Subject: New servo motor, 115 mm flange

We build electric motors for machine makers and sell them through automation dealers. They keep asking for a brushless servo motor between our two present sizes, and we expect to sell about 4,000 a year.

It must give 6.55 N m continuously at stall, 19.8 N m at peak and 1.4 kW at the shaft, and run up to 3500 rpm. The drive supplies up to 460 V three-phase. It reads a sine/cosine encoder of 1024 periods, absolute within one turn, on 9 V, and needs a winding over-temperature signal. Our customers move heavy tables, so rotor inertia should be at least 0.00075 kg m².

The motor bolts to an aluminium plate of at least 300 x 300 x 12 mm by a standard FF115 flange: 95 j6 pilot and four 10 mm holes on 115 mm. The shaft is 19 j6 x 40 mm with a 6 mm key and an M6 centre thread. It drives a coupling, so there is no belt pull, but it is pushed inward with 450 N at low speed and 28 kg (275 N) at 3000 rpm. Bearings should last 20,000 hours.

Behind the plate we have 180 mm, connectors included, a body space 110 mm square, and 85 mm above the shaft's centre. Mass should stay under 7.5 kg, since one fitter lifts it. Dealers stock cables with M17 x 1 couplings, which must be able to leave forward or rearward.

Rooms are dusty, at 0 to 40 °C; storage goes down to -30 °C. IP50 is enough, but dealers must be able to add a standard shaft seal from the front. They must also be able to change an encoder without taking out the rotor.

We aim for a works cost of 350 euros. We wind, machine and assemble ourselves. Four people on one shift build this size, about 90 minutes a motor, and tooling for the whole motor is capped at 250,000 euros.

# The design

**1. What the axis asks of the shaft**

Two cases govern. At stall, 6.55 N m must be held for hours, so heat decides. At peak, 19.8 N m and a 450 N push load the metal. At 3000 rpm, 1.4 kW needs only 4.5 N m.

**2. Magnets on the rotor, to fit 180 mm**

I choose a 92 mm stator with a 62 mm bore, 76 mm long. Its gap must carry 6.55 / (2π x 0.031² x 0.076) = 14 kPa of shear, and 43 kPa at peak, which neodymium magnets can give. A closed induction motor manages about 5 kPa. Even with a 70 mm bore in the full 110 mm square it needs 6.55 / (2π x 0.035² x 5000) = 170 mm of iron, which leaves no room for windings, bearings and encoder.

The rotor has eight poles in three rows. Twelve teeth and eight poles repeat their cogging every 15 degrees, so each row is turned 5 degrees from the last. An aramid band holds the magnets at 61 mm outside, 0.5 mm from the stator.

**3. One stator ring, wound through its slot mouths**

Separate teeth would take more copper, but each motor would then need twelve stacks joined and trued around a 0.5 mm gap. That is too much for four people. Each layer is therefore one stamped ring, wound by needle. The slot mouths are 2.5 mm wide, and 1.5 mm between the liners.

Each coil has 172 turns of 0.355 mm wire, and four coils lie in parallel per phase. I estimate 1.3 N m an ampere, still to be tested: 5.1 A at stall and 16.5 A at peak, where the iron saturates. At 3500 rpm the back voltage is 1.3 x 367 / √3 = 275 V between lines, or about 300 V with the winding's resistance at 5.1 A, which leaves room under 460 V.

**4. Getting 160 W out without a fan**

At stall each wire carries 1.28 A in 0.099 mm², or 13 A/mm². Coils in still air would not survive that, so epoxy fills the winding and joins it to the case. A phase is 1.45 ohm cold and about 2.1 ohm hot: 3 x 5.1² x 2.1 = 164 W. The case sides, 0.06 m² at about 12 W/m²K and 80 K, shed only 58 W. The rest must leave through the flange into the customer's plate.

The case is aluminium for that reason, and for mass: its parts weigh about 1.1 kg, and cast iron would add 1.8 kg to what one fitter must lift. The housing is extruded. Casting it would need a fourth large die, and 1 degree of draft over 113 mm would cost 2 mm a side.

**5. Holding a hot stator still**

The housing is shrunk over the stack, 0.15 mm tight at nominal sizes. Aluminium gives up 1.05 µm a kelvin, so this grips to 160 °C. At the loose end of the tolerances it is 0.065 mm, which is gone near 80 °C. Two 4 mm pins in a keyway back it up: 19.8 / 0.046 = 430 N over two pins of 12.6 mm² is 17 MPa.

Cold is the other limit. At -30 °C the mean hoop stress is 0.203 / 92 x 69,000 = 152 MPa, and the 2.2 mm walls under the side grooves carry more. Hence 6061-T6 and not a softer extrusion alloy.

**6. Inertia that still passes through the bore**

Shaft, cores and magnets give an estimated 0.00071 kg m². A wide disc would add enough, but could not follow the rotor through a 62 mm bore. I use a 61 mm steel cup that reaches round the rear bearing's hub and so takes little length. It adds about 0.00013.

**7. Thrust ends at the front bearing**

The 6204 front bearing is fixed both ways. The inward push passes from a circlip to the inner ring, then to a shoulder in the front bell. On the groove's side it is 450 / 30.6 mm² = 15 MPa. The 6202 rear bearing slides against a 60 N wave washer, because the aluminium case outgrows the shaft by about 0.1 mm when hot. An O-ring in its seat resists creep.

At 275 N and 3000 rpm the front bearing's equivalent load is about 520 N. Its life is (13,500 / 520)³ million turns, or about 97,000 hours.

At peak torque the shaft sees 27 MPa on the 15.5 mm round left beside the keyway.

**8. An encoder that comes off by itself**

The encoder sits behind the rear bearing, clamped by one M8 x 1 nut. A solid bracket would fight every run-out of the shaft, so a sprung steel flexure holds the body. It gives sideways and lengthwise but resists turning. Slots allow 7 degrees of timing each way.

**9. A cover that plugs itself in**

Both M17 connectors stand on the rear cover and swivel through 180 degrees. Loose phase leads would need slack and a fitter's fingers beside 460 V parts. Instead a floating plug in the cover meets a header on the stator as the cover closes. Only the encoder cable has a slack loop, and a cast fence keeps it from the power leads.

**10. A flange shared by two sets of screws**

The machine's bolts own the four corners, so the case has reliefs there for their heads. Eight M4 screws stand in pairs beside the corners, with their heads sunk below the mounting face. A 52 x 7 mm seat in front of the bearing is open for the optional seal.

**Making**

- Front bell, rear bell, cover: die-cast A380, with draft and 0.5 mm left for turning the seats.
- Housing: extruded, bored, tapped and painted.
- Laminations: progressive die, interlocked as they are blanked.
- Tooth caps: one PPS moulding for all 24 places. Slot liners: PPSU profile, cut to length.
- Rotor cores: one sintered shape, used three times.
- Shaft: turned, milled, then ground between centres. Flywheel: turned and drilled.
- Flexure: laser-cut and bent. Gaskets: die-cut or moulded FKM.
- Bought: bearings, magnets, encoder, connectors, thermistors, plugs, O-rings, fasteners.

**Assembly and service**

1. Fit liners, caps and pins to the stack and wind it. Add thermistors and connection board.
2. Heat the housing, slide in the stator and pot it.
3. Shrink cores and flywheel on the shaft; bond and band the magnets; balance; fit the bearings and front bell.
4. Screw on the rear bell. Bring the rotor in from the front, with a guide bar at the rear against the magnets' pull.
5. Fit and time the encoder, plug it in, and close the ready-wired cover.

To change an encoder: remove four cover screws, pull the encoder's two plugs, then undo two flexure screws and the nut. The flexure moves over to the new one, which must be timed.

**Check against the brief**

- Peak and continuous torque, 1.4 kW: to be tested. Continuous torque depends on the customer's plate.
- 3500 rpm on 460 V: to be tested; the estimated back voltage leaves room.
- Drive signals: met, with the encoder as asked and a thermistor on each phase.
- Inertia: met, about 0.00084 kg m² against 0.00075.
- Flange: met, 95 j6 and four 10 mm holes on 115 mm. Shaft end: the tip stands 40 mm off the face, but the 19 mm part is only 37.5 mm long. The customer must be asked if that will do; if not, its shoulder must move back.
- Thrust: met, 15 MPa on the groove against about 305 MPa yield for C45. Bearing life: met for fatigue, 97,000 hours against 20,000; grease life to be tested.
- Length behind the plate: met, 163.6 of 180 mm with connectors rearward, without the cables' own plugs. Body: met, 98.4 of 110 mm square. Height above centre: met, 77.2 of 85 mm.
- Mass: met; the parts add up to an estimated 5.5 of 7.5 kg.
- Cables forward or rearward: met.
- IP50: not met as listed; only the front bearing's own seals can close the shaft, and the parts list names a plain 6204, which is open. Before release it must become a 6204-2RS with the same FKM seals and grease as the rear one, and the motor must then be tested in dust.
- Added seal: met, with the key taken out first.
- Encoder change: met.
- Service at 0 to 40 °C: to be tested with the torque. A loosely fitted stator relies on pins and resin when hot. In 40 °C air the assumed 80 K brings the case to 120 °C, all that the encoder is rated for; its temperature must be worked out, and a higher-rated one chosen if need be.
- Storage at -30 °C: not met as drawn. At the tightest fit the thin walls reach an estimated 245 MPa, about the alloy's yield, whose guaranteed minimum is 240 MPa. Before release the housing's side grooves must be made shallower, to a depth still to be worked out and then tested cold; even leaving them out would add only about 40 g. Round the two pin holes in the 3.2 mm bottom wall the stress roughly triples, past yield. So small a spot can yield without harm in this ductile alloy, but the cold test must show that nothing cracks there and that the pins stay tight.
- Works cost and tooling: not costed; both must be, against 350 and 250,000 euros, before release. The extruded housing, single cap and core shapes and one-piece stator ring serve them.
- 90 minutes' labour: to be tested; the self-connecting cover serves it. 4,000 motors would then take 1,500 hours a year from each of the four people.

One trade-off remains: a burnt winding cannot be repaired, because it is potted in.

design.py (build123d, millimetres) builds the pieces and their assembly, and ends with product, the parts list, where each made piece names the folder of its shop programs. Its other words: bodies: what moves as one, the first standing still; joins: how the copies of a body hold; joints: a tree, each at 0 in the pose drawn; holds_by: the pair that keeps a setting, or hand, or load; flexible: thin and springy; cables: drawn only; order: each copy with the way it comes from, and how far; show: about six seconds of the product at work; stands: false if it is held, hung or bolted down; mounted: what a wall, door or bench holds; part_of: the larger machine; in_place: wound, tied or threaded where it sits; yearly: how many are made in a year; spec: the ratings, loads, sizes and flows of such a product; drives: what moves each axis; tools: tool points with their payload; tolerances: datums, sizes and fits that matter, by piece. Part 1 of 3:

FILE: design.py
"""Brushless servo motor with a keyed shaft, a sine/cosine encoder and two swivelling connectors."""
import functools
import math

from build123d import *


# Stations run along the shaft (z): 0 is the mounting face, the body lies behind it, and the connectors stand on +y.

# ---- Case
SQUARE = 98.4
HALF = SQUARE / 2
FLANGE_T = 10.2
HOUSING_L = 113.1
PLATE_T = 3.2  # rim of the rear end bell
COVER_GASKET_T, COVER_GAP = 1.5, 1.2
COVER_L = 25
HOUSING_END = -FLANGE_T - HOUSING_L
BELL_BACK = HOUSING_END - PLATE_T
COVER_RIM = BELL_BACK - COVER_GAP
RELIEF = 33.7  # axis to the walls of the corner reliefs, which clear the mounting bolts
RELIEF_R = 7
RELIEF_CHAMFER = 1.7
SIDE_GROOVE_AT, SIDE_GROOVE_W, SIDE_GROOVE_DEPTH, SIDE_GROOVE_R = 18.4, 12.4, 5.2, 2.5
CASE_SCREW = (29.2, 44.6)  # one of eight at each end
STOCK = 0.5  # left on the castings for machining
DRAFT_OUT, DRAFT_IN = 2, 3.5
LEAD_IN = 0.5

# ---- Front end bell: IEC 60072 flange FF115
BOLT_CIRCLE, MOUNT_HOLE, EAR_R = 115, 10, 8
PILOT_D, PILOT_H = 95, 2.7
PILOT_BAND = [-0.009, 0.013]  # j6
RECESS_D, RECESS_FLOOR = 83.4, -13
HUB_D = 57
SHELF_D, SHELF_Z = 68, -4
RIB_W, RIB_Z, RIB_PAD_R = 12.4, -0.6, 31.5
NOTCH_R, NOTCH_FLOOR, NOTCH_SLANT = 4.2, -6.2, 48  # pockets of the case screws
SEAL_D, SEAL_W = 52, 7  # seat for the optional lip seal DIN 3760 20 x 52 x 7
BELL_WALL = 3.4
FRONT_WEB = RECESS_FLOOR - 3
FRONT_REGISTER, REAR_REGISTER, SPIGOT_L, SPIGOT_PLAY = 90.5, 92.5, 6, 0.1
CORD, GROOVE_W, GROOVE_DEPTH = 1.5, 2, 1.25  # O-rings of the case
FRONT_RING_D, REAR_RING_D = FRONT_REGISTER - 2 * GROOVE_DEPTH, REAR_REGISTER - 2 * GROOVE_DEPTH
INNER_HUB_D = 56
BACK_POCKETS = [(47.6, 3, 14, 18.5), (48.2, 4, 41.5, 48.5), (47.6, 3, 71.5, 76)]  # radius, width and angles, in each corner
SHOULDER_BORE, SHOULDER_T = 41, 1.8  # behind the bearing's outer ring

# ---- Bearings and circlips
FRONT_BORE, FRONT_D, FRONT_W, FRONT_RACE = 20, 47, 14, 28.6  # 6204
REAR_BORE, REAR_D, REAR_W, REAR_RACE = 15, 35, 11, 21.4  # 6202
FRONT_BEARING_FACE = -9.6
FRONT_BEARING_BACK = FRONT_BEARING_FACE - FRONT_W
HUB_BACK = FRONT_BEARING_BACK - SHOULDER_T
FRONT_SEAT, REAR_SEAT = FRONT_D + 0.02, REAR_D + 0.02  # H7: the front outer ring is bonded in, the rear one slides as the case grows
CREEP_RING_D = 34.5  # an O-ring in the rear seat keeps that ring from turning
SHIM_BORE, SHIM_T = 25, 0.5  # DIN 988, a steel floor for the wave washer
WAVE_D, WAVE_BORE, WAVE_T, WAVE_H = 34.6, 29, 0.4, 1.7  # free height 3
CREEP_RING_AT = SHIM_T + WAVE_H + REAR_W / 2
REAR_BEARING_BACK = HOUSING_END + SHIM_T + WAVE_H
REAR_BEARING_FACE = REAR_BEARING_BACK + REAR_W
BORE_CLIP_T, BORE_CLIP_GROOVE, BORE_CLIP_SLOT = 1.75, 49.5, 1.85  # DIN 472
BORE_CLIP_AT = FRONT_BEARING_FACE + BORE_CLIP_T - BORE_CLIP_SLOT  # the clip bears on the groove's front wall
SHAFT_CLIP_T, SHAFT_CLIP_GROOVE, SHAFT_CLIP_SLOT = 1.2, 19, 1.3  # DIN 471

# ---- Stator: twelve teeth
TEETH, SHEETS, SHEET_T = 12, 152, 0.5
STACK_L = SHEETS * SHEET_T
STACK_FRONT = -27.6
STACK_BACK = STACK_FRONT - STACK_L
STATOR_D, STATOR_BORE = 92, 62
SHRINK = 0.15  # the aluminium gives up 1.05 um a kelvin, so it grips to 160 C; the thermistors trip with the case near 130 C
STACK_BAND = [-0.05, 0.05]  # on the sheets' outside
TOOTH_W, SHOE_AT, YOKE_AT, SLOT_MOUTH, SLOT_R, TIP_R = 8, 32.2, 40.9, 2.5, 0.8, 0.3
PEG_AT, PEG_D, PEG_L = 42, 2, 2.5
INTERLOCK_AT, INTERLOCK_D, INTERLOCK_H, INTERLOCKS = 37, 2, 0.25, 6  # half-sheared studs lock each sheet to the next
STATOR_PIN_D, STATOR_PIN_L, STATOR_PIN_INSET, STATOR_PIN_PLAY = 4, 5, 8, 0.1  # two pins in the housing's bottom clock and key the stack
NOTCH_AT = HALF - STATOR_PIN_L - 0.2  # floor of the stack's keyway
LINER_T, LINER_LAP = 0.5, 1.2  # the liners wrap round the tooth tips, and overlap the caps at both ends
LINER_L, LINER_LIP = STACK_L + 2 * LINER_LAP, STATOR_BORE / 2 + 0.2
BED_H, CHEEK_H, CHEEK_T = 2, 9, 1.8  # tooth caps
BED_W, BED_IN, BED_OUT = TOOTH_W + 2 * LINER_T, SHOE_AT + LINER_T, YOKE_AT - LINER_T
NEEDLE_GAP = SLOT_MOUTH - 2 * LINER_T  # leaves 35 mm2 a coil side, which 172 turns of 0.41 over the enamel fill to 65%
COIL_PIN_AT, COIL_PIN_PITCH, COIL_PIN_D, COIL_PIN_L, COIL_PIN_SUNK = 42.2, 6.4, 1, 8, 3  # the wire's ends are wrapped on two pins, which also locate the board
TERMINAL_W, TERMINAL_H, WRAP_D, WRAP_L, COIL_PIN_PLAY = 3.2, 6, 1.8, 1.6, 0.1
BOARD_D, BOARD_BORE, BOARD_T, BOARD_HOLE_PLAY = 90, 64, 1.6, 0.3
BOARD_BACK = STACK_BACK - LINER_LAP - CHEEK_H - BOARD_T
RESIN_LEAD_IN = 0.7
RESIN_FRONT, RESIN_BACK = STACK_FRONT + LINER_LAP + CHEEK_H + RESIN_LEAD_IN, BOARD_BACK - 1.4
SENSOR_TEETH, SENSOR_ANGLE = (60, 90, 120), 75  # a bead lies on a coil of V, of U and of W; their lead leaves between the first two
SENSOR_R, SENSOR_D, SENSOR_L, SENSOR_LINK_D, SENSOR_LEAD_D, SENSOR_NOTCH = 34.5, 2.5, 6, 1.2, 1.8, 5

# ---- Rotor: three rows of eight magnets
POLES, ROWS, ROW_L, SKEW = 8, 3, 25.4, 5
ROTOR_FRONT = STACK_FRONT + (ROWS * ROW_L - STACK_L) / 2
ROTOR_BACK = ROTOR_FRONT - ROWS * ROW_L
CORE_AF, CORE_BORE, CORE_RIB = 53, 25, 0.9
POCKET_R, POCKET_D, POCKET_DEPTH, POCKET_DRAFT = 19.5, 6, 5, 5  # one under each pole; they take balance weights, or the studs of the core in front
STUD_D, STUD_H = 5.8, 2
MAGNET_W, MAGNET_T, MAGNET_L, MAGNET_CROWN, MAGNET_PLAY = 20, 3.7, 25.2, 22, 0.1
BAND_D = 61
DISC_D, DISC_L, DISC_WEB, DISC_RECESS, DISC_LEAD_IN = 61, 18, 5, 45.5, 1
DISC_BOSS_D, DISC_RELIEF = 49, 2.5  # its rim stands back from the magnets' ends by three working gaps
WEIGHT_D, WEIGHT_L, WEIGHT_PLAY = 5, 5, 0.1
FRONT_WEIGHTS, REAR_WEIGHTS = (135, 180, 225), (0,)  # these offset the output key; each rotor gets its own on the balancing machine, to G2.5

# ---- Shaft: IEC 60072 end 19 x 40, key DIN 6885 B, centre DIN 332 D M6
SHAFT_D, SHAFT_TIP, SHAFT_SHOULDER = 19, 40, 2.5
KEY_W, KEY_L, KEY_SUNK, KEY_RUNOUT_R = 6, 25, 3.5, 12.5
SHAFT_ANGLE = -20  # where the key points
CENTRE_D, CENTRE_THREAD, CENTRE_DRILLED = 9.6, 16, 21
BEARING_FIT, CORE_FIT, KEY_FIT = 0.01, 0.04, 0.03  # interference: k5, s6 and P9
OUTPUT_BAND, CORE_SEAT_BAND = [-0.004, 0.009], [-0.005, 0.008]  # on the sizes as drawn: 19 j6 and 25 s6
COLLAR_D, REAR_SHOULDER_D, NECK_D, STUB_D = 28, 20, 12, 8
STUB_SHOULDER, SHAFT_END = -128.6, -148.6
STUB_PITCH, STUB_RELIEF, STUB_RELIEF_W, STUB_RELIEF_D = 1, -137.5, 2, 6.6  # thread M8 x 1 for the encoder's nut
REAR_CENTRE_D = 3

# ---- Rear end bell
REAR_HUB_D, REAR_HUB_H, REAR_HOLE, REAR_SPIGOT_BORE = 42.6, 13.2, 22, 84.6
LIP_D, LIP_BORE, LIP_H, LIP_PLAY = 88, 83, 2.4, 0.1
POST_R, POST_D, POST_H = 38.2, 8, 9.4  # the cover's posts, on the diagonals
ARM_R, ARM_POST_D, ARM_POST_H = 33, 6.6, 5.1  # the flexure's posts; they are low, so that its legs are short and don't rock
WINDOW_PLAY, WINDOW_DRAFT = 0.5, 5  # round the stator's header
GROMMET_HOLE, GROMMET_D, GROMMET_BORE, GROMMET_T, GROMMET_SUNK = 6.4, 8.7, 3.2, 1.2, 0.5
DOWEL_AT, DOWEL_D, DOWEL_L, DOWEL_PLAY = (-20.5, -44.4), 3, 16, 0.1  # one at each end of the housing
FRONT_DOWEL_OUT, REAR_DOWEL_OUT = 2.5, 3.5  # out of the housing toward the front end bell, and out of the rear one toward the housing
POST_TOP, ARM_POST_TOP = BELL_BACK - POST_H, BELL_BACK - ARM_POST_H

# ---- Rear cover
LOBE_HALF, LOBE_ROOT, LOBE_R, PAD_R = 25.2, 42.8, 5, 1.5
COVER_DRAFT, COVER_EDGE = 1.5, 0.6
PAD_Y = 48.3
COVER_WALL, COVER_RIM_W, COVER_ROOM_TOP, COVER_BOSS_D, SPOT_FACE_D = 3.2, 3.2, 41.8, 8, 10
BOSS_DEPTH, LIP_RECESS = POST_H - COVER_GAP, LIP_H - COVER_GAP + 0.2
POST_RING_D, POST_CORD, POST_RING_SEAT, POST_RING_DEPTH = 4.5, 1, 6.8, 0.8  # O-rings round the cover's screws
GUARD_BORE, GUARD_H = 19, 7  # keeps the leads off the encoder's nut
WIRE_HOLE, WIRE_HOLE_DEPTH = 12, 13
FENCE_R, FENCE_T, FENCE_H, FENCE_ANGLES = 24.5, 2, 9.5, (100, 315)  # a wall between the power leads and the encoder with its wires
MOUNT_D, MOUNT_H, MOUNT_THREAD, MOUNT_DRILLED = 6.6, 5, 5.3, 6.1  # bosses for the phase plug and the leads' clip
EARTH_AT, EARTH_ANGLE, EARTH_H, EARTH_THREAD, EARTH_DRILLED = (-39, 8), 40, 7.5, 7.4, 8.5  # boss for the earth terminal
COVER_FLOOR = COVER_RIM - COVER_L + COVER_WALL

# ---- Phase connection: the cover's plug meets the stator's header as the cover goes on
HEADER_Y, HEADER_L, HEADER_W, HEADER_H, HEADER_WALL, HEADER_POCKET = -35.6, 19, 7, 13.6, 1, 8
HEADER_PITCH, HEADER_PIN_D, HEADER_TAIL = 5.7, 1.5, 0.6
EAR_AT, EAR_D, EAR_T = (12.5, 6), 6, 1.5
LEAD_D, SIGNAL_D, SIGNAL_CABLE_D = 2.6, 0.8, 3.5
LOOM_R, CLIP_ANGLE, CLIP_SCREW_R, CLIP_BORE, CLIP_W = 30, 200, 38.2, 6, 6

# ---- Encoder and its flexure
ENCODER_D, ENCODER_FACE, ENCODER_L = 44, -129.4, 11
ENCODER_HUB_D, ENCODER_HUB_L, ENCODER_BOARD_T = 13, 12.4, 1
ENCODER_WALL, ENCODER_PAD_AT, ENCODER_PAD_L, ENCODER_THREAD = 4.5, 22.5, 5, 4.4
PLUG_ANGLE, PLUG_W, SENSOR_PLUG_W, PLUG_H, PLUG_L, SOCKET_AT, SOCKET_L = -15, 11, 4, 2.6, 7, 14, 6
FLEX_FACE, FLEX_T, FLEX_R, FLEX_BORE, FLEX_W = -127.6, 0.3, 1.2, 30, 14
FLEX_LEG_AT, FLEX_TIP, FLEX_SLOT_ANGLE = 28, 37, 7
FLEX_TAB_H, FLEX_SCREW_H, FLEX_SCREW_PITCH = 11.4, 9, 8
FLEX_LEG_H = FLEX_FACE - ARM_POST_TOP
NUT_AF, NUT_H = 13, 6.8

# ---- Connectors: right-angle receptacles with an M17 x 1 coupling thread
CONNECTOR_X, CONNECTOR_Z = 14.6, -138.6
BASE_W, BASE_T, BASE_R, BASE_PITCH = 21, 4, 2, 15.6
BASE_EAR_T, BASE_SCALLOP_R = 2, 2.4  # the corners are sunk for the screws' heads
ELBOW_AF, STEM_D, BARREL_AT, BARREL_L = 17.4, 17, 20.2, 14.5
THREAD_D, MOUTH_AT = 17, 25
GASKET_D, GASKET_T, GASKET_SQUEEZED, COLLAR_L = 18, 1, 0.8, 7
SWIVEL_D, SWIVEL_L, SWIVEL_BORE, SWIVEL_RING_D, SWIVEL = 14.6, 6, 11.4, 13, 180
INSERT_D, INSERT_AT, INSERT_L, CONTACT_L = 14, 10.5, 7, 13
POWER_PINS = [(3.6, 45 + 90 * k) for k in range(4)]  # radius and angle
FEEDBACK_PINS = [(5.2, 360 / 11 * k) for k in range(11)] + [(2.6, 72 * k) for k in range(5)] + [(0, 0)]
POWER_PIN_D, FEEDBACK_PIN_D = 2, 0.6

UP = (Align.CENTER, Align.CENTER, Align.MIN)
DOWN = (Align.CENTER, Align.CENTER, Align.MAX)
TAP_DRILL = {2: 1.6, 2.5: 2.05, 3: 2.5, 4: 3.3, 6: 5}
PITCH = {2: 0.4, 2.5: 0.45, 3: 0.5, 4: 0.7, 6: 1}
CLEARANCE = {2: 2.4, 2.5: 2.9, 3: 3.4, 4: 4.5}
DRILL_POINT = 140
CASE_THREAD, CASE_DRILLED = 11, 13
POST_THREAD, POST_DRILLED = 9.4, 10.6
ARM_THREAD, ARM_DRILLED = 6.5, 7.3
PAD_THREAD, PAD_DRILLED = 4.7, 5.4
FRONT_DOWEL_DRILLED, REAR_DOWEL_DRILLED = DOWEL_L - FRONT_DOWEL_OUT + 1, REAR_DOWEL_OUT + 1  # in the housing
FRONT_DOWEL_DEPTH = FRONT_DOWEL_OUT + 0.5  # in the front end bell
COVER_DOWEL_DRILLED = DOWEL_L - REAR_DOWEL_OUT - PLATE_T - COVER_GAP + 1
COUNTERSINK_D = 9.2  # ISO 10642 M4


def polar(radius, angle):
    return radius * math.cos(math.radians(angle)), radius * math.sin(math.radians(angle))


def lean(height, angle):
    return abs(height) * math.tan(math.radians(angle))


def turned(point, angle):
    return tuple(Vector(*point).rotate(Axis.Z, angle))[:2]


def quartered(points):
    """Points of one corner, repeated round the square."""
    return [turned(p, 90 * k) + tuple(p[2:]) for k in range(4) for p in points]


CASE_SCREWS = quartered([CASE_SCREW[::-1], CASE_SCREW])
MOUNT_HOLES = [polar(BOLT_CIRCLE / 2, 45 + 90 * k) for k in range(4)]
POSTS = [polar(POST_R, 45 + 90 * k) for k in range(4)]
ARM_POSTS = [(ARM_R, 0), (-ARM_R, 0)]
PLUG_EARS = [(side * EAR_AT[0], HEADER_Y + side * EAR_AT[1]) for side in (-1, 1)]
MOUNTS = [*PLUG_EARS, polar(CLIP_SCREW_R, CLIP_ANGLE)]
HEADER_PINS = [(k * HEADER_PITCH, HEADER_Y) for k in (-1, 0, 1)]
STATOR_PINS = [STACK_FRONT - STATOR_PIN_INSET, STACK_BACK + STATOR_PIN_INSET]
POLE_ANGLES = [360 / POLES * k for k in range(POLES)]
STUD_ANGLES = (90, 270)
BASE_SCREWS = [(i * BASE_PITCH / 2, j * BASE_PITCH / 2) for i in (-1, 1) for j in (-1, 1)]
TOOTH_ANGLES = [360 / TEETH * k for k in range(TEETH)]
HALF_PITCH = 180 / TEETH
COIL_PINS = [(COIL_PIN_AT, side * COIL_PIN_PITCH / 2) for side in (-1, 1)]


def outline(corners):
    """A face through corners (x, y) or (x, y, radius)."""
    with BuildSketch() as flat:
        with BuildLine():
            Polyline(*[c[:2] for c in corners], close=True)
        make_face()
        for radius in {c[2] for c in corners if len(c) > 2}:
            spots = [Vector(*c[:2]) for c in corners if c[2:] == (radius,)]
            fillet([v for v in flat.vertices() if any((Vector(v) - s).length < 1e-4 for s in spots)], radius)
    face = flat.face()
    return face if face.normal_at().Z > 0 else -face


def ring(corners):
    """The solid that an outline of (radius, z) sweeps about z."""
    return Solid.revolve(Plane.XZ * outline(corners), 360, Axis.Z)


def drilled(d, depth):
    """A blind hole from z = 0 down, with the drill's point."""
    return ring([(0, 0), (d / 2, 0), (d / 2, -depth), (0, -depth - lean(d / 2, 90 - DRILL_POINT / 2))])


def tapped(d, thread, depth):
    """A blind tapped hole from z = 0 down."""
    core = TAP_DRILL[d] / 2
    return ring([(0, 0), (d / 2, 0), (d / 2, -thread), (core, -thread), (core, -depth), (0, -depth - lean(core, 90 - DRILL_POINT / 2))])


def at_back(points, z):
    """Places for holes and screws that enter from behind."""
    return [Location((x, y, z), (180, 0, 0)) for x, y in points]


def at_front(points, z):
    return [Location((x, y, z)) for x, y in points]


def spigot_profile(d, way):
    """A spigot's outside from its root at z = 0, with the O-ring's groove and a lead-in."""
    r, floor = (d - SPIGOT_PLAY) / 2, d / 2 - GROOVE_DEPTH
    near, far = (SPIGOT_L - GROOVE_W) / 2, (SPIGOT_L + GROOVE_W) / 2
    return [(x, way * z) for x, z in [(r, 0), (r, near), (floor, near), (floor, far), (r, far), (r, SPIGOT_L - LEAD_IN), (r - LEAD_IN, SPIGOT_L)]]


# ================================================================ case

def case_corners(grooves):
    """The case's section: a square with corner reliefs, and two V grooves in each side wall."""
    flat = RELIEF - RELIEF_CHAMFER
    relief = [(HALF, flat, 1), (HALF - RELIEF_CHAMFER, RELIEF, 1), (RELIEF, RELIEF, RELIEF_R), (RELIEF, HALF - RELIEF_CHAMFER, 1), (flat, HALF, 1)]
    side = [(HALF - depth, at + shift, r) for at in (-SIDE_GROOVE_AT, SIDE_GROOVE_AT)
            for depth, shift, r in ((0, -SIDE_GROOVE_W / 2, 1), (SIDE_GROOVE_DEPTH, 0, SIDE_GROOVE_R), (0, SIDE_GROOVE_W / 2, 1))]
    return [turned(p[:2], 90 * k) + p[2:] for k in range(4) for p in (side if grooves and k % 2 == 0 else []) + relief]


def housing_bore():
    """Radius and z of the bore, from the front face to the rear one."""
    front, seat, rear, shoulder = FRONT_REGISTER / 2, STATOR_D / 2, REAR_REGISTER / 2, STACK_FRONT + FLANGE_T
    step = SPIGOT_L + 1 - HOUSING_L
    return [(front + 0.4, 0), (front, -1), (front, shoulder), (seat, shoulder), (seat, step + 1), (rear, step), (rear, 1 - HOUSING_L), (rear + 0.4, -HOUSING_L)]


def make_housing():
    with BuildPart() as housing:
        extrude(outline(case_corners(grooves=True)), amount=-HOUSING_L)
        add(ring([(0, 0), *housing_bore(), (0, -HOUSING_L)]), mode=Mode.SUBTRACT)
        with Locations(*at_front(CASE_SCREWS, 0), *at_back(CASE_SCREWS, -HOUSING_L)):
            add(tapped(4, CASE_THREAD, CASE_DRILLED), mode=Mode.SUBTRACT)
        # holes for both dowels and for the stator's pins
        with Locations(DOWEL_AT):
            add(drilled(DOWEL_D - 0.02, FRONT_DOWEL_DRILLED), mode=Mode.SUBTRACT)
        with Locations(*at_back([DOWEL_AT], -HOUSING_L)):
            add(drilled(DOWEL_D + DOWEL_PLAY, REAR_DOWEL_DRILLED), mode=Mode.SUBTRACT)
        with Locations(*[Location((0, -HALF, z + FLANGE_T), (90, 0, 0)) for z in STATOR_PINS]):
            Hole(STATOR_PIN_D / 2 - 0.01, STATOR_PIN_L)
    return housing.part


def screw_notch():
    """The pocket of one front screw, open to the flange's edge, at its floor."""
    x, y = CASE_SCREW
    side, top = x + NOTCH_R, HALF + 3
    tip = y - NOTCH_R / math.tan(math.radians(NOTCH_SLANT / 2))
    return [(side, top), (side - lean(top - tip, NOTCH_SLANT), top), (side, tip, NOTCH_R)]


@functools.cache
def cast_front_bell():
    top, parting, back = PILOT_H + STOCK, -FLANGE_T - STOCK, HUB_BACK - STOCK
    bore, seal, seal_floor = FRONT_D / 2 - STOCK, SEAL_D / 2 - STOCK, PILOT_H - SEAL_W + STOCK
    hub, shelf, recess, inner_hub = HUB_D / 2, SHELF_D / 2, RECESS_D / 2, INNER_HUB_D / 2
    pilot, spigot, under_shelf = PILOT_D / 2 + STOCK, FRONT_REGISTER / 2 + STOCK, SHELF_Z - BELL_WALL
    channel, shoulder = shelf - BELL_WALL + 0.6, FRONT_BEARING_BACK + STOCK
    with BuildPart() as bell:
        with BuildSketch(Plane.XY.offset(parting)):
            RectangleRounded(SQUARE, SQUARE, EAR_R)
        extrude(amount=STOCK - parting, taper=DRAFT_OUT)
        Cylinder(recess + 1, 3 * FLANGE_T, mode=Mode.SUBTRACT)
        add(ring([
            (SHOULDER_BORE / 2 - STOCK, shoulder), (bore - 0.5, shoulder, 0.8), (bore + 0.2, seal_floor), (seal - 0.4, seal_floor, 0.8), (seal, top), (hub, top),
            (hub + lean(top - SHELF_Z, DRAFT_IN), SHELF_Z, 0.8), (shelf, SHELF_Z, 0.8), (shelf + lean(SHELF_Z - RECESS_FLOOR, DRAFT_IN), RECESS_FLOOR, 1.2),
            (recess - lean(top - RECESS_FLOOR, DRAFT_IN), RECESS_FLOOR, 1.2), (recess, top), (pilot - 0.1, top), (pilot, STOCK),
            (spigot + 0.2, parting), (spigot, parting - SPIGOT_L), (recess + 1.5, parting - SPIGOT_L), (recess + 1, FRONT_WEB),
            (channel, FRONT_WEB), (inner_hub + 1, back), (SHOULDER_BORE / 2 - STOCK + 0.3, back)]))
        # four ribs, each with a pad against the hub
        rib = Plane.YZ.offset(hub - 1) * outline([(side * (RIB_W / 2 + lean(z - RIB_Z, DRAFT_IN)), z, r) for side, z, r in
                                                  ((-1, RECESS_FLOOR - 1, 0.1), (1, RECESS_FLOOR - 1, 0.1), (1, RIB_Z, 0.8), (-1, RIB_Z, 0.8))])
        with BuildSketch(Plane.XY.offset(RIB_Z - 1)) as pads:
            with PolarLocations(RIB_PAD_R - 2.5, 4, 45):
                RectangleRounded(5, RIB_W - 0.6, 1.2)
        extrude(amount=top - RIB_Z + 1, taper=DRAFT_IN)
        with PolarLocations(0, 4, 45):
            add(Solid.extrude(rib, (recess - hub + 2, 0, 0)))
        # the shelf, the ribs and the corners are cored from behind
        add(ring([(inner_hub, back), (inner_hub + lean(back - under_shelf, DRAFT_OUT + 0.5), under_shelf, 0.8), (channel, under_shelf, 0.8),
                  (channel + lean(FRONT_WEB - under_shelf, DRAFT_IN), FRONT_WEB, 0.8), (shelf, FRONT_WEB), (shelf, back)]), mode=Mode.SUBTRACT)
        with BuildSketch(Plane.XY.offset(parting)):
            with PolarLocations(0, 4):
                for radius, width, start, end in BACK_POCKETS:
                    SlotArc(Edge.make_circle(radius, start_angle=start, end_angle=end), width)
        extrude(amount=-BELL_WALL - parting, taper=DRAFT_IN, mode=Mode.SUBTRACT)
        with BuildSketch(Plane.XY.offset(FRONT_WEB)):
            with PolarLocations((inner_hub + recess) / 2, 4, 45):
                RectangleRounded(recess - inner_hub - 3, RIB_W - 2 * BELL_WALL + 1.6, 2)
        pockets = extrude(amount=RIB_Z - BELL_WALL - FRONT_WEB, taper=DRAFT_IN, mode=Mode.PRIVATE)
        add([pocket.fillet(0.8, pocket.edges().group_by(Axis.Z)[-1]) for pocket in pockets.solids()], mode=Mode.SUBTRACT)
        # pockets of the case screws, and cored mounting holes
        for corners in (screw_notch(), [(-c[0], *c[1:]) for c in screw_notch()]):
            with BuildSketch(Plane.XY.offset(STOCK)):
                with PolarLocations(0, 4):
                    add(outline(corners))
                offset(amount=lean(STOCK - NOTCH_FLOOR, DRAFT_IN), kind=Kind.INTERSECTION)
            extrude(amount=NOTCH_FLOOR - STOCK, taper=DRAFT_IN, mode=Mode.SUBTRACT)
        with Locations(*at_front(MOUNT_HOLES, parting)):
            Cone(MOUNT_HOLE / 2 - 0.9, MOUNT_HOLE / 2 - 0.25, STOCK - parting, align=UP, mode=Mode.SUBTRACT)
    return bell.part


def front_bell_bore():
    """Seal seat, bearing seat and shoulder, from the front."""
    seal, seat, floor, shoulder = SEAL_D / 2, FRONT_SEAT / 2, PILOT_H - SEAL_W, SHOULDER_BORE / 2
    return [(seal + 0.3, PILOT_H), (seal, PILOT_H - 0.8), (seal, floor), (seat + LEAD_IN, floor), (seat, floor - LEAD_IN), (seat, FRONT_BEARING_BACK),
            (shoulder, FRONT_BEARING_BACK), (shoulder, HUB_BACK)]


def make_front_bell():
    far, pilot = SQUARE, PILOT_D / 2
    with BuildPart() as bell:
        add(cast_front_bell())
        # mounting face, pilot and hub
        add(ring([(0, PILOT_H), (pilot - 0.8, PILOT_H), (pilot, PILOT_H - 0.8), (pilot, 0), (far, 0), (far, 5), (0, 5)]), mode=Mode.SUBTRACT)
        add(ring([(0, PILOT_H), *front_bell_bore(), (0, HUB_BACK)]), mode=Mode.SUBTRACT)
        with Locations((0, 0, BORE_CLIP_AT)):
            Cylinder(BORE_CLIP_GROOVE / 2, BORE_CLIP_SLOT, align=UP, mode=Mode.SUBTRACT)
        # seat on the housing, spigot and the hub's back
        spigot = [(r, z - FLANGE_T) for r, z in spigot_profile(FRONT_REGISTER, -1)]
        clear = INNER_HUB_D / 2 + 3
        add(ring([(far, -FLANGE_T), *spigot, (clear, spigot[-1][1]), (clear, HUB_BACK), (0, HUB_BACK), (0, -30), (far, -30)]), mode=Mode.SUBTRACT)
        with Locations(*MOUNT_HOLES):
            Hole(MOUNT_HOLE / 2)
        with Locations(*CASE_SCREWS):
            Hole(CLEARANCE[4] / 2)
        with Locations(*at_back([DOWEL_AT], -FLANGE_T)):
            add(drilled(DOWEL_D + DOWEL_PLAY, FRONT_DOWEL_DEPTH), mode=Mode.SUBTRACT)
    return bell.part


@functools.cache
def cast_rear_bell():
    """z = 0 is the face that seats on the housing."""
    back, top = -PLATE_T - STOCK, REAR_HUB_H + STOCK
    seat, hub, spigot, inside = REAR_D / 2 - STOCK, REAR_HUB_D / 2, REAR_REGISTER / 2 + STOCK, REAR_SPIGOT_BORE / 2
    lip_top = -PLATE_T - LIP_H
    with BuildPart() as bell:
        with BuildSketch(Plane.XY.offset(STOCK)):
            add(outline(case_corners(grooves=False)))
        extrude(amount=back - STOCK, taper=DRAFT_OUT)
        Cylinder(inside, 4 * PLATE_T, mode=Mode.SUBTRACT)
        add(ring([
            (REAR_HOLE / 2, STOCK), (seat - 0.5, STOCK, 0.8), (seat + 0.2, top), (hub, top), (hub + lean(top, DRAFT_OUT), STOCK, 1.2),
            (inside - lean(SPIGOT_L, DRAFT_IN + 0.5), STOCK, 1.2), (inside, SPIGOT_L + STOCK), (spigot - 0.1, SPIGOT_L + STOCK), (spigot + 0.15, STOCK),
            (LIP_D / 2 + STOCK, back), (LIP_D / 2 + STOCK - 0.1, lip_top), (LIP_BORE / 2, lip_top), (LIP_BORE / 2 - 0.4, -PLATE_T), (REAR_HOLE / 2 + 0.4, -PLATE_T)]))
        # posts for the cover and the flexure
        for spots, d, high in ((POSTS, POST_D, POST_H), (ARM_POSTS, ARM_POST_D, ARM_POST_H)):
            with Locations(*at_back(spots, -PLATE_T)):
                Cone(d / 2 + lean(high, DRAFT_IN), d / 2, high + STOCK, align=UP)
        with BuildSketch(Plane.XY.offset(-PLATE_T)):  # ties to the lip
            with PolarLocations(POST_R + POST_D / 4 + 0.3, 4, 45):
                Rectangle(POST_D / 2 + 0.6, POST_D + 2)
        extrude(amount=-LIP_H, taper=DRAFT_IN)
        # window for the stator's header
        with BuildSketch(Plane.XY.offset(STOCK)):
            with Locations((0, HEADER_Y)):
                RectangleRounded(HEADER_L + 2 * WINDOW_PLAY, HEADER_W + 2 * WINDOW_PLAY, HEADER_WALL + WINDOW_PLAY)
        extrude(amount=-PLATE_T - STOCK, taper=-WINDOW_DRAFT, mode=Mode.SUBTRACT)
    return bell.part


def make_rear_bell():
    far, seat, lip = SQUARE, REAR_SEAT / 2, (LIP_D - LIP_PLAY) / 2
    clear = REAR_HUB_D / 2 + 2
    with BuildPart() as bell:
        add(cast_rear_bell())
        # seat on the housing, spigot and bearing seat
        add(ring([(far, 0), *spigot_profile(REAR_REGISTER, 1), (clear, SPIGOT_L), (clear, REAR_HUB_H), (seat + LEAD_IN, REAR_HUB_H), (seat, REAR_HUB_H - LEAD_IN),
                  (seat, 0), (0, 0), (0, 20), (far, 20)]), mode=Mode.SUBTRACT)
        with Locations((0, 0, CREEP_RING_AT)):
            Cylinder(seat + GROOVE_DEPTH, GROOVE_W, mode=Mode.SUBTRACT)
        # seat and lip for the cover, and the posts' tops
        add(ring([(far, -PLATE_T), (lip, -PLATE_T), (lip, -PLATE_T - LIP_H + 0.3), (lip - 0.3, -PLATE_T - LIP_H), (lip - 0.3, -PLATE_T - POST_H),
                  (0, -PLATE_T - POST_H), (0, -20), (far, -20)]), mode=Mode.SUBTRACT)
        with Locations(*CASE_SCREWS):
            Hole(CLEARANCE[4] / 2)
        with Locations(DOWEL_AT):
            Hole(DOWEL_D / 2 - 0.01)
        with Locations(*at_back(POSTS, -PLATE_T - POST_H)):
            add(tapped(4, POST_THREAD, POST_DRILLED), mode=Mode.SUBTRACT)
        with Locations(*at_back(ARM_POSTS, -PLATE_T - ARM_POST_H)):
            Cylinder(SPOT_FACE_D / 2, 1, align=UP, mode=Mode.SUBTRACT)
            add(tapped(3, ARM_THREAD, ARM_DRILLED), mode=Mode.SUBTRACT)
        with Locations(*at_back([polar(SENSOR_R, SENSOR_ANGLE)], -PLATE_T)):
            CounterBoreHole(GROMMET_HOLE / 2, SPOT_FACE_D / 2, GROMMET_SUNK, PLATE_T + 1)
    return bell.part


def cover_corners():
    """An octagon with a lobe on each side; its corners clear the case screws, and the top lobe is the connectors' pad."""
    corner = lambda first, last: [(HALF, LOBE_HALF, first), (LOBE_ROOT, LOBE_HALF, 1.5), (LOBE_HALF, LOBE_ROOT, 1.5), (LOBE_HALF, HALF, last)]
    radii = [(LOBE_R, PAD_R), (PAD_R, LOBE_R), (LOBE_R, LOBE_R), (LOBE_R, LOBE_R)]
    return [turned(p[:2], 90 * k) + p[2:] for k in range(4) for p in corner(*radii[k])]


def cover_room():
    """The inside follows the lobes. It keeps metal for the pad and the register, and wherever the dowel could come, so that the cover goes on one way only"""
    far, lobe = HALF - COVER_RIM_W, LOBE_HALF - COVER_RIM_W
    root = (LIP_D / 2 - STOCK) * math.sqrt(2) - lobe
    boss = (DOWEL_AT[0] + DOWEL_D + 0.5, DOWEL_AT[1] + DOWEL_D)
    side = [(-boss[1] - root - lobe, boss[1]), boss, (boss[0], -far), (lobe, -far), (lobe, -root)]
    top = [(root + lobe - COVER_ROOM_TOP, COVER_ROOM_TOP), (COVER_RIM_W, COVER_ROOM_TOP), (COVER_RIM_W, far)]
    corners = side + [turned(p, 90) for p in side] + top + [(-x, y) for x, y in top[::-1]] + [turned(p, 270) for p in side]
    return outline([(*corner, 1.8) for corner in corners])


def pad_places(points):
    """Places on the connectors' pad, in the cover's own frame, about both connectors."""
    return [Location((side * CONNECTOR_X + a, PAD_Y, CONNECTOR_Z - COVER_RIM + b), (-90, 0, 0)) for side in (-1, 1) for a, b in points]


def wire_cores(reach):
    """The tapered pins that core both ways for the wires, from reach off the axis"""
    r, tip = WIRE_HOLE / 2 - STOCK, COVER_ROOM_TOP + 1.5 - PAD_Y
    pin = ring([(0, reach - PAD_Y), (r, reach - PAD_Y), (r, 0), (r - lean(tip, DRAFT_IN), tip, 1), (0, tip)])
    return [place * pin for place in pad_places([(0, 0)])]


@functools.cache
def cast_cover():
    """z = 0 is the rim."""
    floor, boss = COVER_WALL - COVER_L, STOCK - BOSS_DEPTH
    foot = COVER_BOSS_D + 2 * lean(boss - floor, DRAFT_IN)
    with BuildPart() as cover:
        with BuildSketch(Plane.XY.offset(STOCK)):
            add(outline(cover_corners()))
        extrude(amount=-COVER_L - STOCK, taper=COVER_DRAFT)
        chamfer(cover.edges().group_by(Axis.Z)[0], COVER_EDGE)
        with BuildSketch(Plane.XY.offset(STOCK)):
            add(cover_room())
        extrude(amount=floor - STOCK, taper=DRAFT_OUT + 0.2, mode=Mode.SUBTRACT)
        # bosses that meet the rear end bell's posts, cored from outside for the screws
        with BuildSketch(Plane.XY.offset(floor - 0.5)):
            with PolarLocations(POST_R, 4, 45):
                Circle(foot / 2)
                Rectangle(LIP_D / 2 + 1 - POST_R, foot, align=(Align.MIN, Align.CENTER))
        extrude(amount=boss - floor + 0.5, taper=DRAFT_IN)
        with Locations(*at_front(POSTS, -COVER_L)):
            Cone(CLEARANCE[4] / 2 - 0.1, CLEARANCE[4] / 2 - 0.8, COVER_L + boss - 2 * COVER_WALL, align=UP, mode=Mode.SUBTRACT)
        add(wire_cores(HALF), mode=Mode.SUBTRACT)
        guard, slope = GUARD_BORE / 2, lean(GUARD_H, DRAFT_IN)
        add(ring([(guard - slope, floor - 0.5), (guard, floor + GUARD_H, 0.5), (guard + 2, floor + GUARD_H, 0.5), (guard + 2 + slope, floor - 0.5)]))
        # the fence, which runs out to the wall between the connectors and to the far lower boss
        thick = FENCE_T + 2 * lean(FENCE_H, DRAFT_IN)
        with BuildSketch(Plane.XY.offset(floor - 0.5)) as fence:
            SlotArc(Edge.make_circle(FENCE_R, start_angle=FENCE_ANGLES[0], end_angle=FENCE_ANGLES[1]), thick)
            for angle, reach in zip(FENCE_ANGLES, (COVER_ROOM_TOP + 2, POST_R - COVER_BOSS_D / 2)):
                with PolarLocations((FENCE_R + reach) / 2, 1, angle):
                    SlotCenterToCenter(reach - FENCE_R, thick)
            fillet([v for v in fence.vertices() if FENCE_R + 1 < math.hypot(v.X, v.Y) < FENCE_R + 2], 1.5)
        extrude(amount=FENCE_H + 0.5, taper=DRAFT_IN)
        # bosses for the phase plug, the clip and the earth terminal; those near the wall are tied to it
        for spot, d, high, tie in ((MOUNTS[0], MOUNT_D, MOUNT_H, 235), (MOUNTS[1], MOUNT_D, MOUNT_H, None), (MOUNTS[2], MOUNT_D, MOUNT_H, None),
                                   (EARTH_AT, POST_D, EARTH_H + STOCK, 180)):
            root = d + 2 * lean(high, DRAFT_IN)
            with BuildSketch(Plane.XY.offset(floor - 0.5)):
                with Locations(spot):
                    Circle(root / 2)
                    if tie:
                        Rectangle(root - 2, root, rotation=tie, align=(Align.MIN, Align.CENTER))
            extrude(amount=high + 0.5, taper=DRAFT_IN)
        fillet([e for e in cover.edges() if abs(e.center().Z - floor) < 1e-3], 0.8)
    return cover.part


def make_cover():
    with BuildPart() as cover:
        add(cast_cover())
        # rim, and the recess for the rear end bell's lip
        add(ring([(SQUARE, 0), (LIP_D / 2 + 0.3, 0), (LIP_D / 2, -0.3), (LIP_D / 2, -LIP_RECESS), (0, -LIP_RECESS), (0, 2), (SQUARE, 2)]), mode=Mode.SUBTRACT)
        with Locations(*at_front(POSTS, -BOSS_DEPTH)):
            Cylinder(SPOT_FACE_D / 2, BOSS_DEPTH, align=UP, mode=Mode.SUBTRACT)
            Cylinder(POST_RING_SEAT / 2, POST_RING_DEPTH, align=DOWN, mode=Mode.SUBTRACT)
        with Locations(*at_back(POSTS, -COVER_L)):
            CounterSinkHole(CLEARANCE[4] / 2, COUNTERSINK_D / 2, COVER_L - BOSS_DEPTH + 1, 90)
        with Locations(DOWEL_AT):
            add(drilled(DOWEL_D + DOWEL_PLAY, COVER_DOWEL_DRILLED), mode=Mode.SUBTRACT)
        with Locations(*at_front(MOUNTS, COVER_FLOOR - COVER_RIM + MOUNT_H)):
            add(tapped(3, MOUNT_THREAD, MOUNT_DRILLED), mode=Mode.SUBTRACT)
        with Locations(*at_front([EARTH_AT], COVER_FLOOR - COVER_RIM + EARTH_H)):
            Cylinder(SPOT_FACE_D / 2, 1, align=UP, mode=Mode.SUBTRACT)
            add(tapped(4, EARTH_THREAD, EARTH_DRILLED), mode=Mode.SUBTRACT)
        # pad for the connectors
        with Locations((0, PAD_Y, 0)):
            Box(SQUARE, 5, 3 * COVER_L, align=(Align.CENTER, Align.MIN, Align.CENTER), mode=Mode.SUBTRACT)
        with Locations(*pad_places([(0, 0)])):
            Cylinder(WIRE_HOLE / 2, WIRE_HOLE_DEPTH, align=DOWN, mode=Mode.SUBTRACT)
        with Locations(*pad_places(BASE_SCREWS)):
            add(tapped(2.5, PAD_THREAD, PAD_DRILLED), mode=Mode.SUBTRACT)
    return cover.part


def make_cover_gasket():
    with BuildPart() as gasket:
        with BuildSketch():
            add(outline(cover_corners()))
            Circle(LIP_D / 2, mode=Mode.SUBTRACT)
            with Locations(DOWEL_AT):
                Circle(DOWEL_D / 2, mode=Mode.SUBTRACT)
        extrude(amount=COVER_GASKET_T)
    return gasket.part


# ================================================================ stator

def slot_corners(inset=0.0, mouth_at=STATOR_BORE / 2 - 2):
    """One slot whose middle lies along x, inset from the iron: mouth, tip, shoe, flank and yoke, and back on the other side."""
    flank, shoe, yoke, mouth = TOOTH_W / 2 + inset, SHOE_AT + inset, YOKE_AT - inset, SLOT_MOUTH / 2 - inset
    slant = math.cos(math.radians(HALF_PITCH))
    side = [(mouth_at, -mouth), (shoe / slant - lean(mouth, HALF_PITCH), -mouth, TIP_R + inset),
            *[(*turned((x, flank), -HALF_PITCH), SLOT_R - inset) for x in (shoe, yoke)]]
    return side + [(yoke / slant, 0, SLOT_R - inset)] + [(c[0], -c[1], *c[2:]) for c in side[::-1]]


def keyway_corners():
    """The notch in the stack's bottom, which runs over the housing's pins."""
    side, outside = (STATOR_PIN_D + STATOR_PIN_PLAY) / 2, -STATOR_D / 2 - 0.5
    return [(-side, outside), (side, outside), (side, -NOTCH_AT, 0.25), (-side, -NOTCH_AT, 0.25)]


def make_lamination():
    with BuildPart() as lamination:
        with BuildSketch():
            Circle((STATOR_D + SHRINK) / 2)
            Circle(STATOR_BORE / 2, mode=Mode.SUBTRACT)
            with PolarLocations(0, TEETH, HALF_PITCH):
                add(outline(slot_corners()), mode=Mode.SUBTRACT)
            with PolarLocations(PEG_AT, TEETH):
                Circle(PEG_D / 2, mode=Mode.SUBTRACT)
            add(outline(keyway_corners()), mode=Mode.SUBTRACT)
        extrude(amount=SHEET_T)
        with PolarLocations(INTERLOCK_AT, INTERLOCKS):
            Cylinder(INTERLOCK_D / 2, SHEET_T + INTERLOCK_H, align=UP)
            Cylinder(INTERLOCK_D / 2, INTERLOCK_H, align=UP, mode=Mode.SUBTRACT)
    return lamination.part


@functools.cache
def make_liner():
    """Its lips line the slot's mouth, so that no bare iron faces the wire; the resin then closes the mouth."""
    with BuildPart() as liner:
        extrude(outline(slot_corners(0, LINER_LIP) + slot_corners(LINER_T, LINER_LIP)[::-1]), amount=LINER_L)
    return liner.part


def coil_reach(at):
    """From a tooth's middle to the needle's lane, at that distance from the axis."""
    return lean(at, HALF_PITCH) - NEEDLE_GAP / 2 / math.cos(math.radians(HALF_PITCH))


@functools.cache
def cap_envelope():
    """Its tooth lies along x; z = 0 is level with the liners' ends, and its plinth stands between them on the stack."""
    back = COIL_PIN_AT + TERMINAL_W / 2
    with BuildPart() as cap:
        with BuildSketch(Plane.YZ.offset(BED_IN - 0.5)):
            RectangleRounded(BED_W, 2 * BED_H + 0.02, BED_H)
            split(bisect_by=Plane.XZ, keep=Keep.BOTTOM)
        extrude(amount=BED_OUT - BED_IN + 1)
        # cheeks on the shoe and on the yoke, both as wide as the coil
        with BuildSketch():
            add(outline([(x, side * coil_reach(x)) for x, side in ((BED_IN, -1), (BED_IN, 1), (BED_IN - 4, 1), (BED_IN - 4, -1))]))
            Circle(STATOR_BORE / 2 + 0.2, mode=Mode.SUBTRACT)
            with Locations((BED_OUT + CHEEK_T / 2, 0)):
                RectangleRounded(CHEEK_T, 2 * coil_reach(BED_OUT), 0.5)
        cheeks = extrude(amount=CHEEK_H, mode=Mode.PRIVATE)
        add([cheek.draft(cheek.faces().filter_by(Axis.Z, reverse=True), Plane.XY, 1) for cheek in cheeks.solids()])
        # two terminal posts, each under a wire slot in the outer cheek
        with BuildSketch(Plane.XY.offset(TERMINAL_H)):
            with Locations(*COIL_PINS):
                Rectangle(4 * CHEEK_T, TERMINAL_W - 0.6)
        extrude(amount=CHEEK_H, taper=-1, mode=Mode.SUBTRACT)
        with Locations(*COIL_PINS):
            Cone(TERMINAL_W / 2, TERMINAL_W / 2 - lean(TERMINAL_H, 1), TERMINAL_H, align=UP)
        # plinth and locating peg
        with BuildSketch():
            with Locations((PEG_AT + 0.3, 0)):
                Rectangle(2 * (back - PEG_AT - 0.4), COIL_PIN_PITCH)
        extrude(amount=BED_H - 0.4, taper=1)
        with BuildSketch():
            with Locations((STATOR_BORE / 2 + 0.5, 0)):
                RectangleRounded(back - STATOR_BORE / 2 - 0.7, TOOTH_W - 0.4, 0.6, align=(Align.MIN, Align.CENTER))
        extrude(amount=-LINER_LAP, taper=1)
        with Locations((PEG_AT, 0, -LINER_LAP)):
            Cone(PEG_D / 2 - 0.15, PEG_D / 2 - 0.08, PEG_L, align=DOWN)
    return cap.part


def make_tooth_cap():
    with BuildPart() as cap:
        add(cap_envelope())
        with Locations(*at_front(COIL_PINS, TERMINAL_H)):
            Cylinder((COIL_PIN_D + COIL_PIN_PLAY) / 2, COIL_PIN_SUNK, align=DOWN, mode=Mode.SUBTRACT)
        with Locations((INTERLOCK_AT, 0, -LINER_LAP)):  # room for the first sheet's stud
            Cone(INTERLOCK_D / 2 + 0.4, INTERLOCK_D / 2 + 0.3, 2 * INTERLOCK_H, align=UP, mode=Mode.SUBTRACT)
    return cap.part


def make_coil_pin():
    with BuildPart() as pin:
        Cylinder(COIL_PIN_D / 2, COIL_PIN_L, align=UP)
    return pin.part


@functools.cache
def coil_envelope():
    """The outside of a coil, with its two ends wrapped round the rear cap's pins; z = 0 is the middle of the stack."""
    wraps = at_front(COIL_PINS, -LINER_L / 2 - TERMINAL_H - WRAP_L / 2 - 0.1)
    with BuildPart() as coil:
        for at in (BED_IN, BED_OUT):
            build = coil_reach(at) - BED_W / 2
            with BuildSketch(Plane.YZ.offset(at)):
                RectangleRounded(BED_W + 2 * build, LINER_L + 2 * (BED_H + build), BED_H + build)
        loft(ruled=True)
        with Locations(*wraps):
            Cylinder(WRAP_D / 2, WRAP_L)
            Box(COIL_PIN_AT - BED_OUT + 0.5, 0.4, 0.4, align=(Align.MAX, Align.CENTER, Align.CENTER))
    return coil.part


def make_coil():
    with BuildPart() as coil:
        add(coil_envelope())
        with BuildSketch(Plane.YZ.offset(BED_IN)):
            RectangleRounded(BED_W, LINER_L + 2 * BED_H, BED_H)
        extrude(amount=BED_OUT - BED_IN, mode=Mode.SUBTRACT)
        fillet(coil.edges(Select.LAST).filter_by(Plane.YZ), SLOT_R - LINER_T)
        with Locations(*COIL_PINS):
            Hole(COIL_PIN_D / 2 + 0.02)
    return coil.part


SENSOR_Z = STACK_BACK - LINER_LAP - BED_H - (coil_reach(SENSOR_R) - BED_W / 2) - SENSOR_D / 2 / math.cos(math.radians(HALF_PITCH)) - 0.03


@functools.cache
def make_thermistor():
    """Three sleeved beads in series, one on the rear end of a coil of each phase; z = 0 is their middle, and the lead leaves toward -z."""
    with BuildPart() as triple:
        with BuildSketch(Plane.XZ.rotated((0, 0, SENSOR_TEETH[0]))):
            with Locations((SENSOR_R, 0)):
                Circle(SENSOR_LINK_D / 2)
        revolve(axis=Axis.Z, revolution_arc=SENSOR_TEETH[-1] - SENSOR_TEETH[0])
        with Locations(*[Rot(0, 0, angle) * Pos(SENSOR_R, 0, 0) for angle in SENSOR_TEETH]):
            Cylinder(SENSOR_D / 2, SENSOR_L, rotation=(90, 0, 0))
        with Locations((*polar(SENSOR_R, SENSOR_ANGLE), SENSOR_LEAD_D / 2)):
            Cylinder(SENSOR_LEAD_D / 2, SENSOR_Z + SENSOR_LEAD_D / 2 - RESIN_BACK + 1, align=DOWN)
    return triple.part


CAP_PLACES = [Rot(0, 0, a) * end for end in (Pos(0, 0, STACK_FRONT + LINER_LAP), Pos(0, 0, STACK_BACK - LINER_LAP) * Rot(180, 0, 0)) for a in TOOTH_ANGLES]
COIL_PIN_PLACES = [cap * pin for cap in CAP_PLACES[TEETH:] for pin in at_front(COIL_PINS, TERMINAL_H - COIL_PIN_SUNK)]
LINER_PLACES = [Rot(0, 0, a + HALF_PITCH) * Pos(0, 0, STACK_BACK - LINER_LAP) for a in TOOTH_ANGLES]
COIL_PLACES = [Rot(0, 0, a) * Pos(0, 0, STACK_FRONT - STACK_L / 2) for a in TOOTH_ANGLES]


def board_outline():
    with BuildSketch() as board:
        Circle(BOARD_D / 2)
        Circle(BOARD_BORE / 2, mode=Mode.SUBTRACT)
        with PolarLocations(SENSOR_R - SENSOR_NOTCH / 2, 1, SENSOR_ANGLE):
            SlotCenterToCenter(SENSOR_NOTCH - 1, SENSOR_NOTCH, mode=Mode.SUBTRACT)
    return board.sketch

def make_board():
    with BuildPart() as board:
        with BuildSketch():
            add(board_outline())
            with Locations(*[turned(pin, a) for a in TOOTH_ANGLES for pin in COIL_PINS]):
                Circle((COIL_PIN_D + BOARD_HOLE_PLAY) / 2, mode=Mode.SUBTRACT)
            with Locations(*HEADER_PINS):
                Circle((HEADER_PIN_D + BOARD_HOLE_PLAY) / 2, mode=Mode.SUBTRACT)
        extrude(amount=BOARD_T)
    return board.part


def keyed_nose(play):
    """The section that the header and its plug share; one cut corner keys them."""
    x, y = HEADER_L / 2 - HEADER_WALL - play, HEADER_W / 2 - HEADER_WALL - play
    return outline([(-x, -y), (x, -y), (x, y - 1.5), (x - 1.5, y), (-x, y)])


def make_header():
    """A shroud round the three phase pins; z = 0 stands on the board, and it opens toward -z."""
    with BuildPart() as header:
        with BuildSketch():
            RectangleRounded(HEADER_L, HEADER_W, HEADER_WALL)
            with GridLocations(HEADER_PITCH, 0, len(HEADER_PINS), 1):
                Circle(HEADER_PIN_D / 2, mode=Mode.SUBTRACT)
        extrude(amount=-HEADER_H)
        mouth = Plane.XY.offset(-HEADER_H)
        extrude(mouth * keyed_nose(0), amount=HEADER_POCKET, mode=Mode.SUBTRACT)
        extrude(mouth * keyed_nose(-LEAD_IN), amount=LEAD_IN, taper=45, mode=Mode.SUBTRACT)
    return header.part


def make_header_pin():
    with BuildPart() as pin:
        with Locations((0, 0, BOARD_T + HEADER_TAIL)):
            Cylinder(HEADER_PIN_D / 2, BOARD_T + HEADER_TAIL + HEADER_H - 2.5, align=DOWN)
        chamfer(pin.edges().sort_by(Axis.Z)[0], 0.4)
    return pin.part


def make_phase_plug():
    """z = 0 lies on the cover's bosses; its leads leave toward -x, and its nose floats by 0.5 to find the header."""
    body, nose = BOARD_BACK - HEADER_H - COVER_FLOOR - MOUNT_H - 0.5, HEADER_POCKET - 0.5
    ears = [(x, y - HEADER_Y) for x, y in PLUG_EARS]
    with BuildPart() as plug:
        with BuildSketch():
            SlotCenterPoint((0, 0), EAR_AT, EAR_D)
            with Locations(*ears):
                Circle(CLEARANCE[3] / 2, mode=Mode.SUBTRACT)
        extrude(amount=EAR_T)
        with BuildSketch():
            RectangleRounded(HEADER_L, HEADER_W, HEADER_WALL)
        extrude(amount=body)
        extrude(Plane.XY.offset(body) * keyed_nose(0.1), amount=nose)
        chamfer(plug.edges().group_by(Axis.Z)[-1], 0.8)
        with Locations((0, 0, body + nose)), GridLocations(HEADER_PITCH, 0, len(HEADER_PINS), 1):
            Hole(HEADER_PIN_D / 2, nose)
    return plug.part


def make_potting():
    """Resin between the coils, round both their ends and over the board, so that nothing live lies open."""
    inside, web = STATOR_BORE / 2 + 0.05, NEEDLE_GAP / 2 - 0.05
    with BuildPart() as potting:
        with BuildSketch(Plane.XY.offset(STACK_FRONT)):
            with PolarLocations(inside + 0.2, TEETH, HALF_PITCH):
                Rectangle(BED_OUT + 0.8 - inside, 2 * web, align=(Align.MIN, Align.CENTER))
        extrude(amount=-STACK_L)
        add(ring([(inside, STACK_FRONT), (FRONT_REGISTER / 2, STACK_FRONT), (FRONT_REGISTER / 2, RESIN_FRONT), (inside + RESIN_LEAD_IN, RESIN_FRONT),
                  (inside, RESIN_FRONT - RESIN_LEAD_IN)]))
        add(ring([(inside, RESIN_BACK), (STATOR_D / 2, RESIN_BACK), (STATOR_D / 2, STACK_BACK), (inside, STACK_BACK)]))
        with BuildSketch(Plane.XY.offset(BOARD_BACK)):
            add(board_outline())
        extrude(amount=BOARD_T, mode=Mode.SUBTRACT)
        with BuildSketch(Plane.XY.offset(BOARD_BACK)):
            with Locations((0, HEADER_Y)):
                RectangleRounded(HEADER_L, HEADER_W, HEADER_WALL)
        extrude(amount=RESIN_BACK - BOARD_BACK, mode=Mode.SUBTRACT)
        for places, buried in ((COIL_PLACES, coil_envelope()), (CAP_PLACES, cap_envelope()), (LINER_PLACES, make_liner()), (COIL_PIN_PLACES, make_coil_pin()),
                               (at_front(HEADER_PINS, BOARD_BACK), make_header_pin()), ([Pos(0, 0, SENSOR_Z)], make_thermistor())):
            with Locations(*places):
                add(buried, mode=Mode.SUBTRACT)
    return max(potting.solids(), key=lambda solid: solid.volume)


# ================================================================ rotor

def shaft_front():
    """Radius and z from the tip to the collar."""
    end, journal = SHAFT_D / 2, (FRONT_BORE + BEARING_FIT) / 2
    return [(end - LEAD_IN, SHAFT_TIP), (end, SHAFT_TIP - LEAD_IN), (end, SHAFT_SHOULDER), (journal, SHAFT_SHOULDER - LEAD_IN),
            (journal, FRONT_BEARING_BACK), (COLLAR_D / 2 - 0.3, FRONT_BEARING_BACK), (COLLAR_D / 2, FRONT_BEARING_BACK - 0.3)]


def shaft_rear():
    """Radius and z from the rear end to the collar."""
    stub, journal, seat, seat_end = STUB_D / 2, (REAR_BORE + BEARING_FIT) / 2, (CORE_BORE + CORE_FIT) / 2, ROTOR_BACK - DISC_WEB
    return [(stub - 0.7, SHAFT_END), (stub, SHAFT_END + 0.7), (stub, STUB_SHOULDER), (NECK_D / 2, STUB_SHOULDER), (NECK_D / 2, REAR_BEARING_BACK - 1.5),
            (journal - 0.3, REAR_BEARING_BACK - 1.5), (journal, REAR_BEARING_BACK - 0.5), (journal, REAR_BEARING_FACE), (REAR_SHOULDER_D / 2, REAR_BEARING_FACE),
            (REAR_SHOULDER_D / 2, seat_end - 0.6), (seat - 0.3, seat_end - 0.6), (seat, seat_end), (seat, ROTOR_FRONT), (COLLAR_D / 2, ROTOR_FRONT)]


def make_shaft():
    """The output key lies toward +x."""
    with BuildPart() as shaft:
        add(ring([(0, SHAFT_TIP), *shaft_front(), *shaft_rear()[::-1], (0, SHAFT_END)]))
        for z, width, d in ((FRONT_BEARING_FACE, SHAFT_CLIP_SLOT, SHAFT_CLIP_GROOVE), (STUB_RELIEF - STUB_RELIEF_W, STUB_RELIEF_W, STUB_RELIEF_D)):
            add(ring([(d / 2, z), (COLLAR_D, z), (COLLAR_D, z + width), (d / 2, z + width)]), mode=Mode.SUBTRACT)
        with Locations((0, 0, SHAFT_TIP)):
            add(tapped(6, CENTRE_THREAD, CENTRE_DRILLED), mode=Mode.SUBTRACT)
            Cone(0, CENTRE_D / 2, lean(CENTRE_D / 2, 60), align=DOWN, mode=Mode.SUBTRACT)
        with Locations((0, 0, SHAFT_END)):
            Cone(REAR_CENTRE_D / 2, 0, lean(REAR_CENTRE_D / 2, 60), align=UP, mode=Mode.SUBTRACT)
        # output keyway, which runs out in the cutter's radius
        with BuildSketch(Plane.XZ):
            with Locations((SHAFT_D / 2 - KEY_SUNK + KEY_RUNOUT_R, SHAFT_TIP)):
                SlotCenterToCenter(2 * KEY_L, 2 * KEY_RUNOUT_R, rotation=90)
        extrude(amount=(KEY_W - KEY_FIT) / 2, both=True, mode=Mode.SUBTRACT)
    return shaft.part


def core_corners():
    """Eight flats for the magnets, with a locating rib between each two."""
    flat, side = CORE_AF / 2, MAGNET_W / 2 + MAGNET_PLAY
    return [turned(p[:2], 360 / POLES * k) + p[2:] for k in range(POLES)
            for p in ((flat + CORE_RIB, -side, 0.4), (flat, -side, 0.2), (flat, side, 0.2), (flat + CORE_RIB, side, 0.4))]


def core_pockets():
    cone = Cone(POCKET_D / 2 - lean(POCKET_DEPTH, POCKET_DRAFT), POCKET_D / 2, POCKET_DEPTH, align=DOWN, mode=Mode.PRIVATE)
    return [Pos(*polar(POCKET_R, angle), ROW_L) * cone for angle in POLE_ANGLES]


def core_studs():
    """They stand off the pockets' pitch by the skew, so that the next core seats only at the right angle, whichever pockets they enter."""
    cone = Cone(STUD_D / 2 - lean(STUD_H, POCKET_DRAFT), STUD_D / 2, STUD_H, align=DOWN, mode=Mode.PRIVATE)
    return [Pos(*polar(POCKET_R, angle + SKEW)) * cone for angle in STUD_ANGLES]


def make_core():
    pockets, studs = core_pockets(), core_studs()
    with BuildPart() as core:
        with BuildSketch():
            add(outline(core_corners()))
            Circle(CORE_BORE / 2, mode=Mode.SUBTRACT)
        extrude(amount=ROW_L)
        add(studs)
        add(pockets, mode=Mode.SUBTRACT)
        with Locations((0, 0, ROW_L)):
            Cone(CORE_BORE / 2, CORE_BORE / 2 + LEAD_IN, LEAD_IN, align=DOWN, mode=Mode.SUBTRACT)
    return core.part
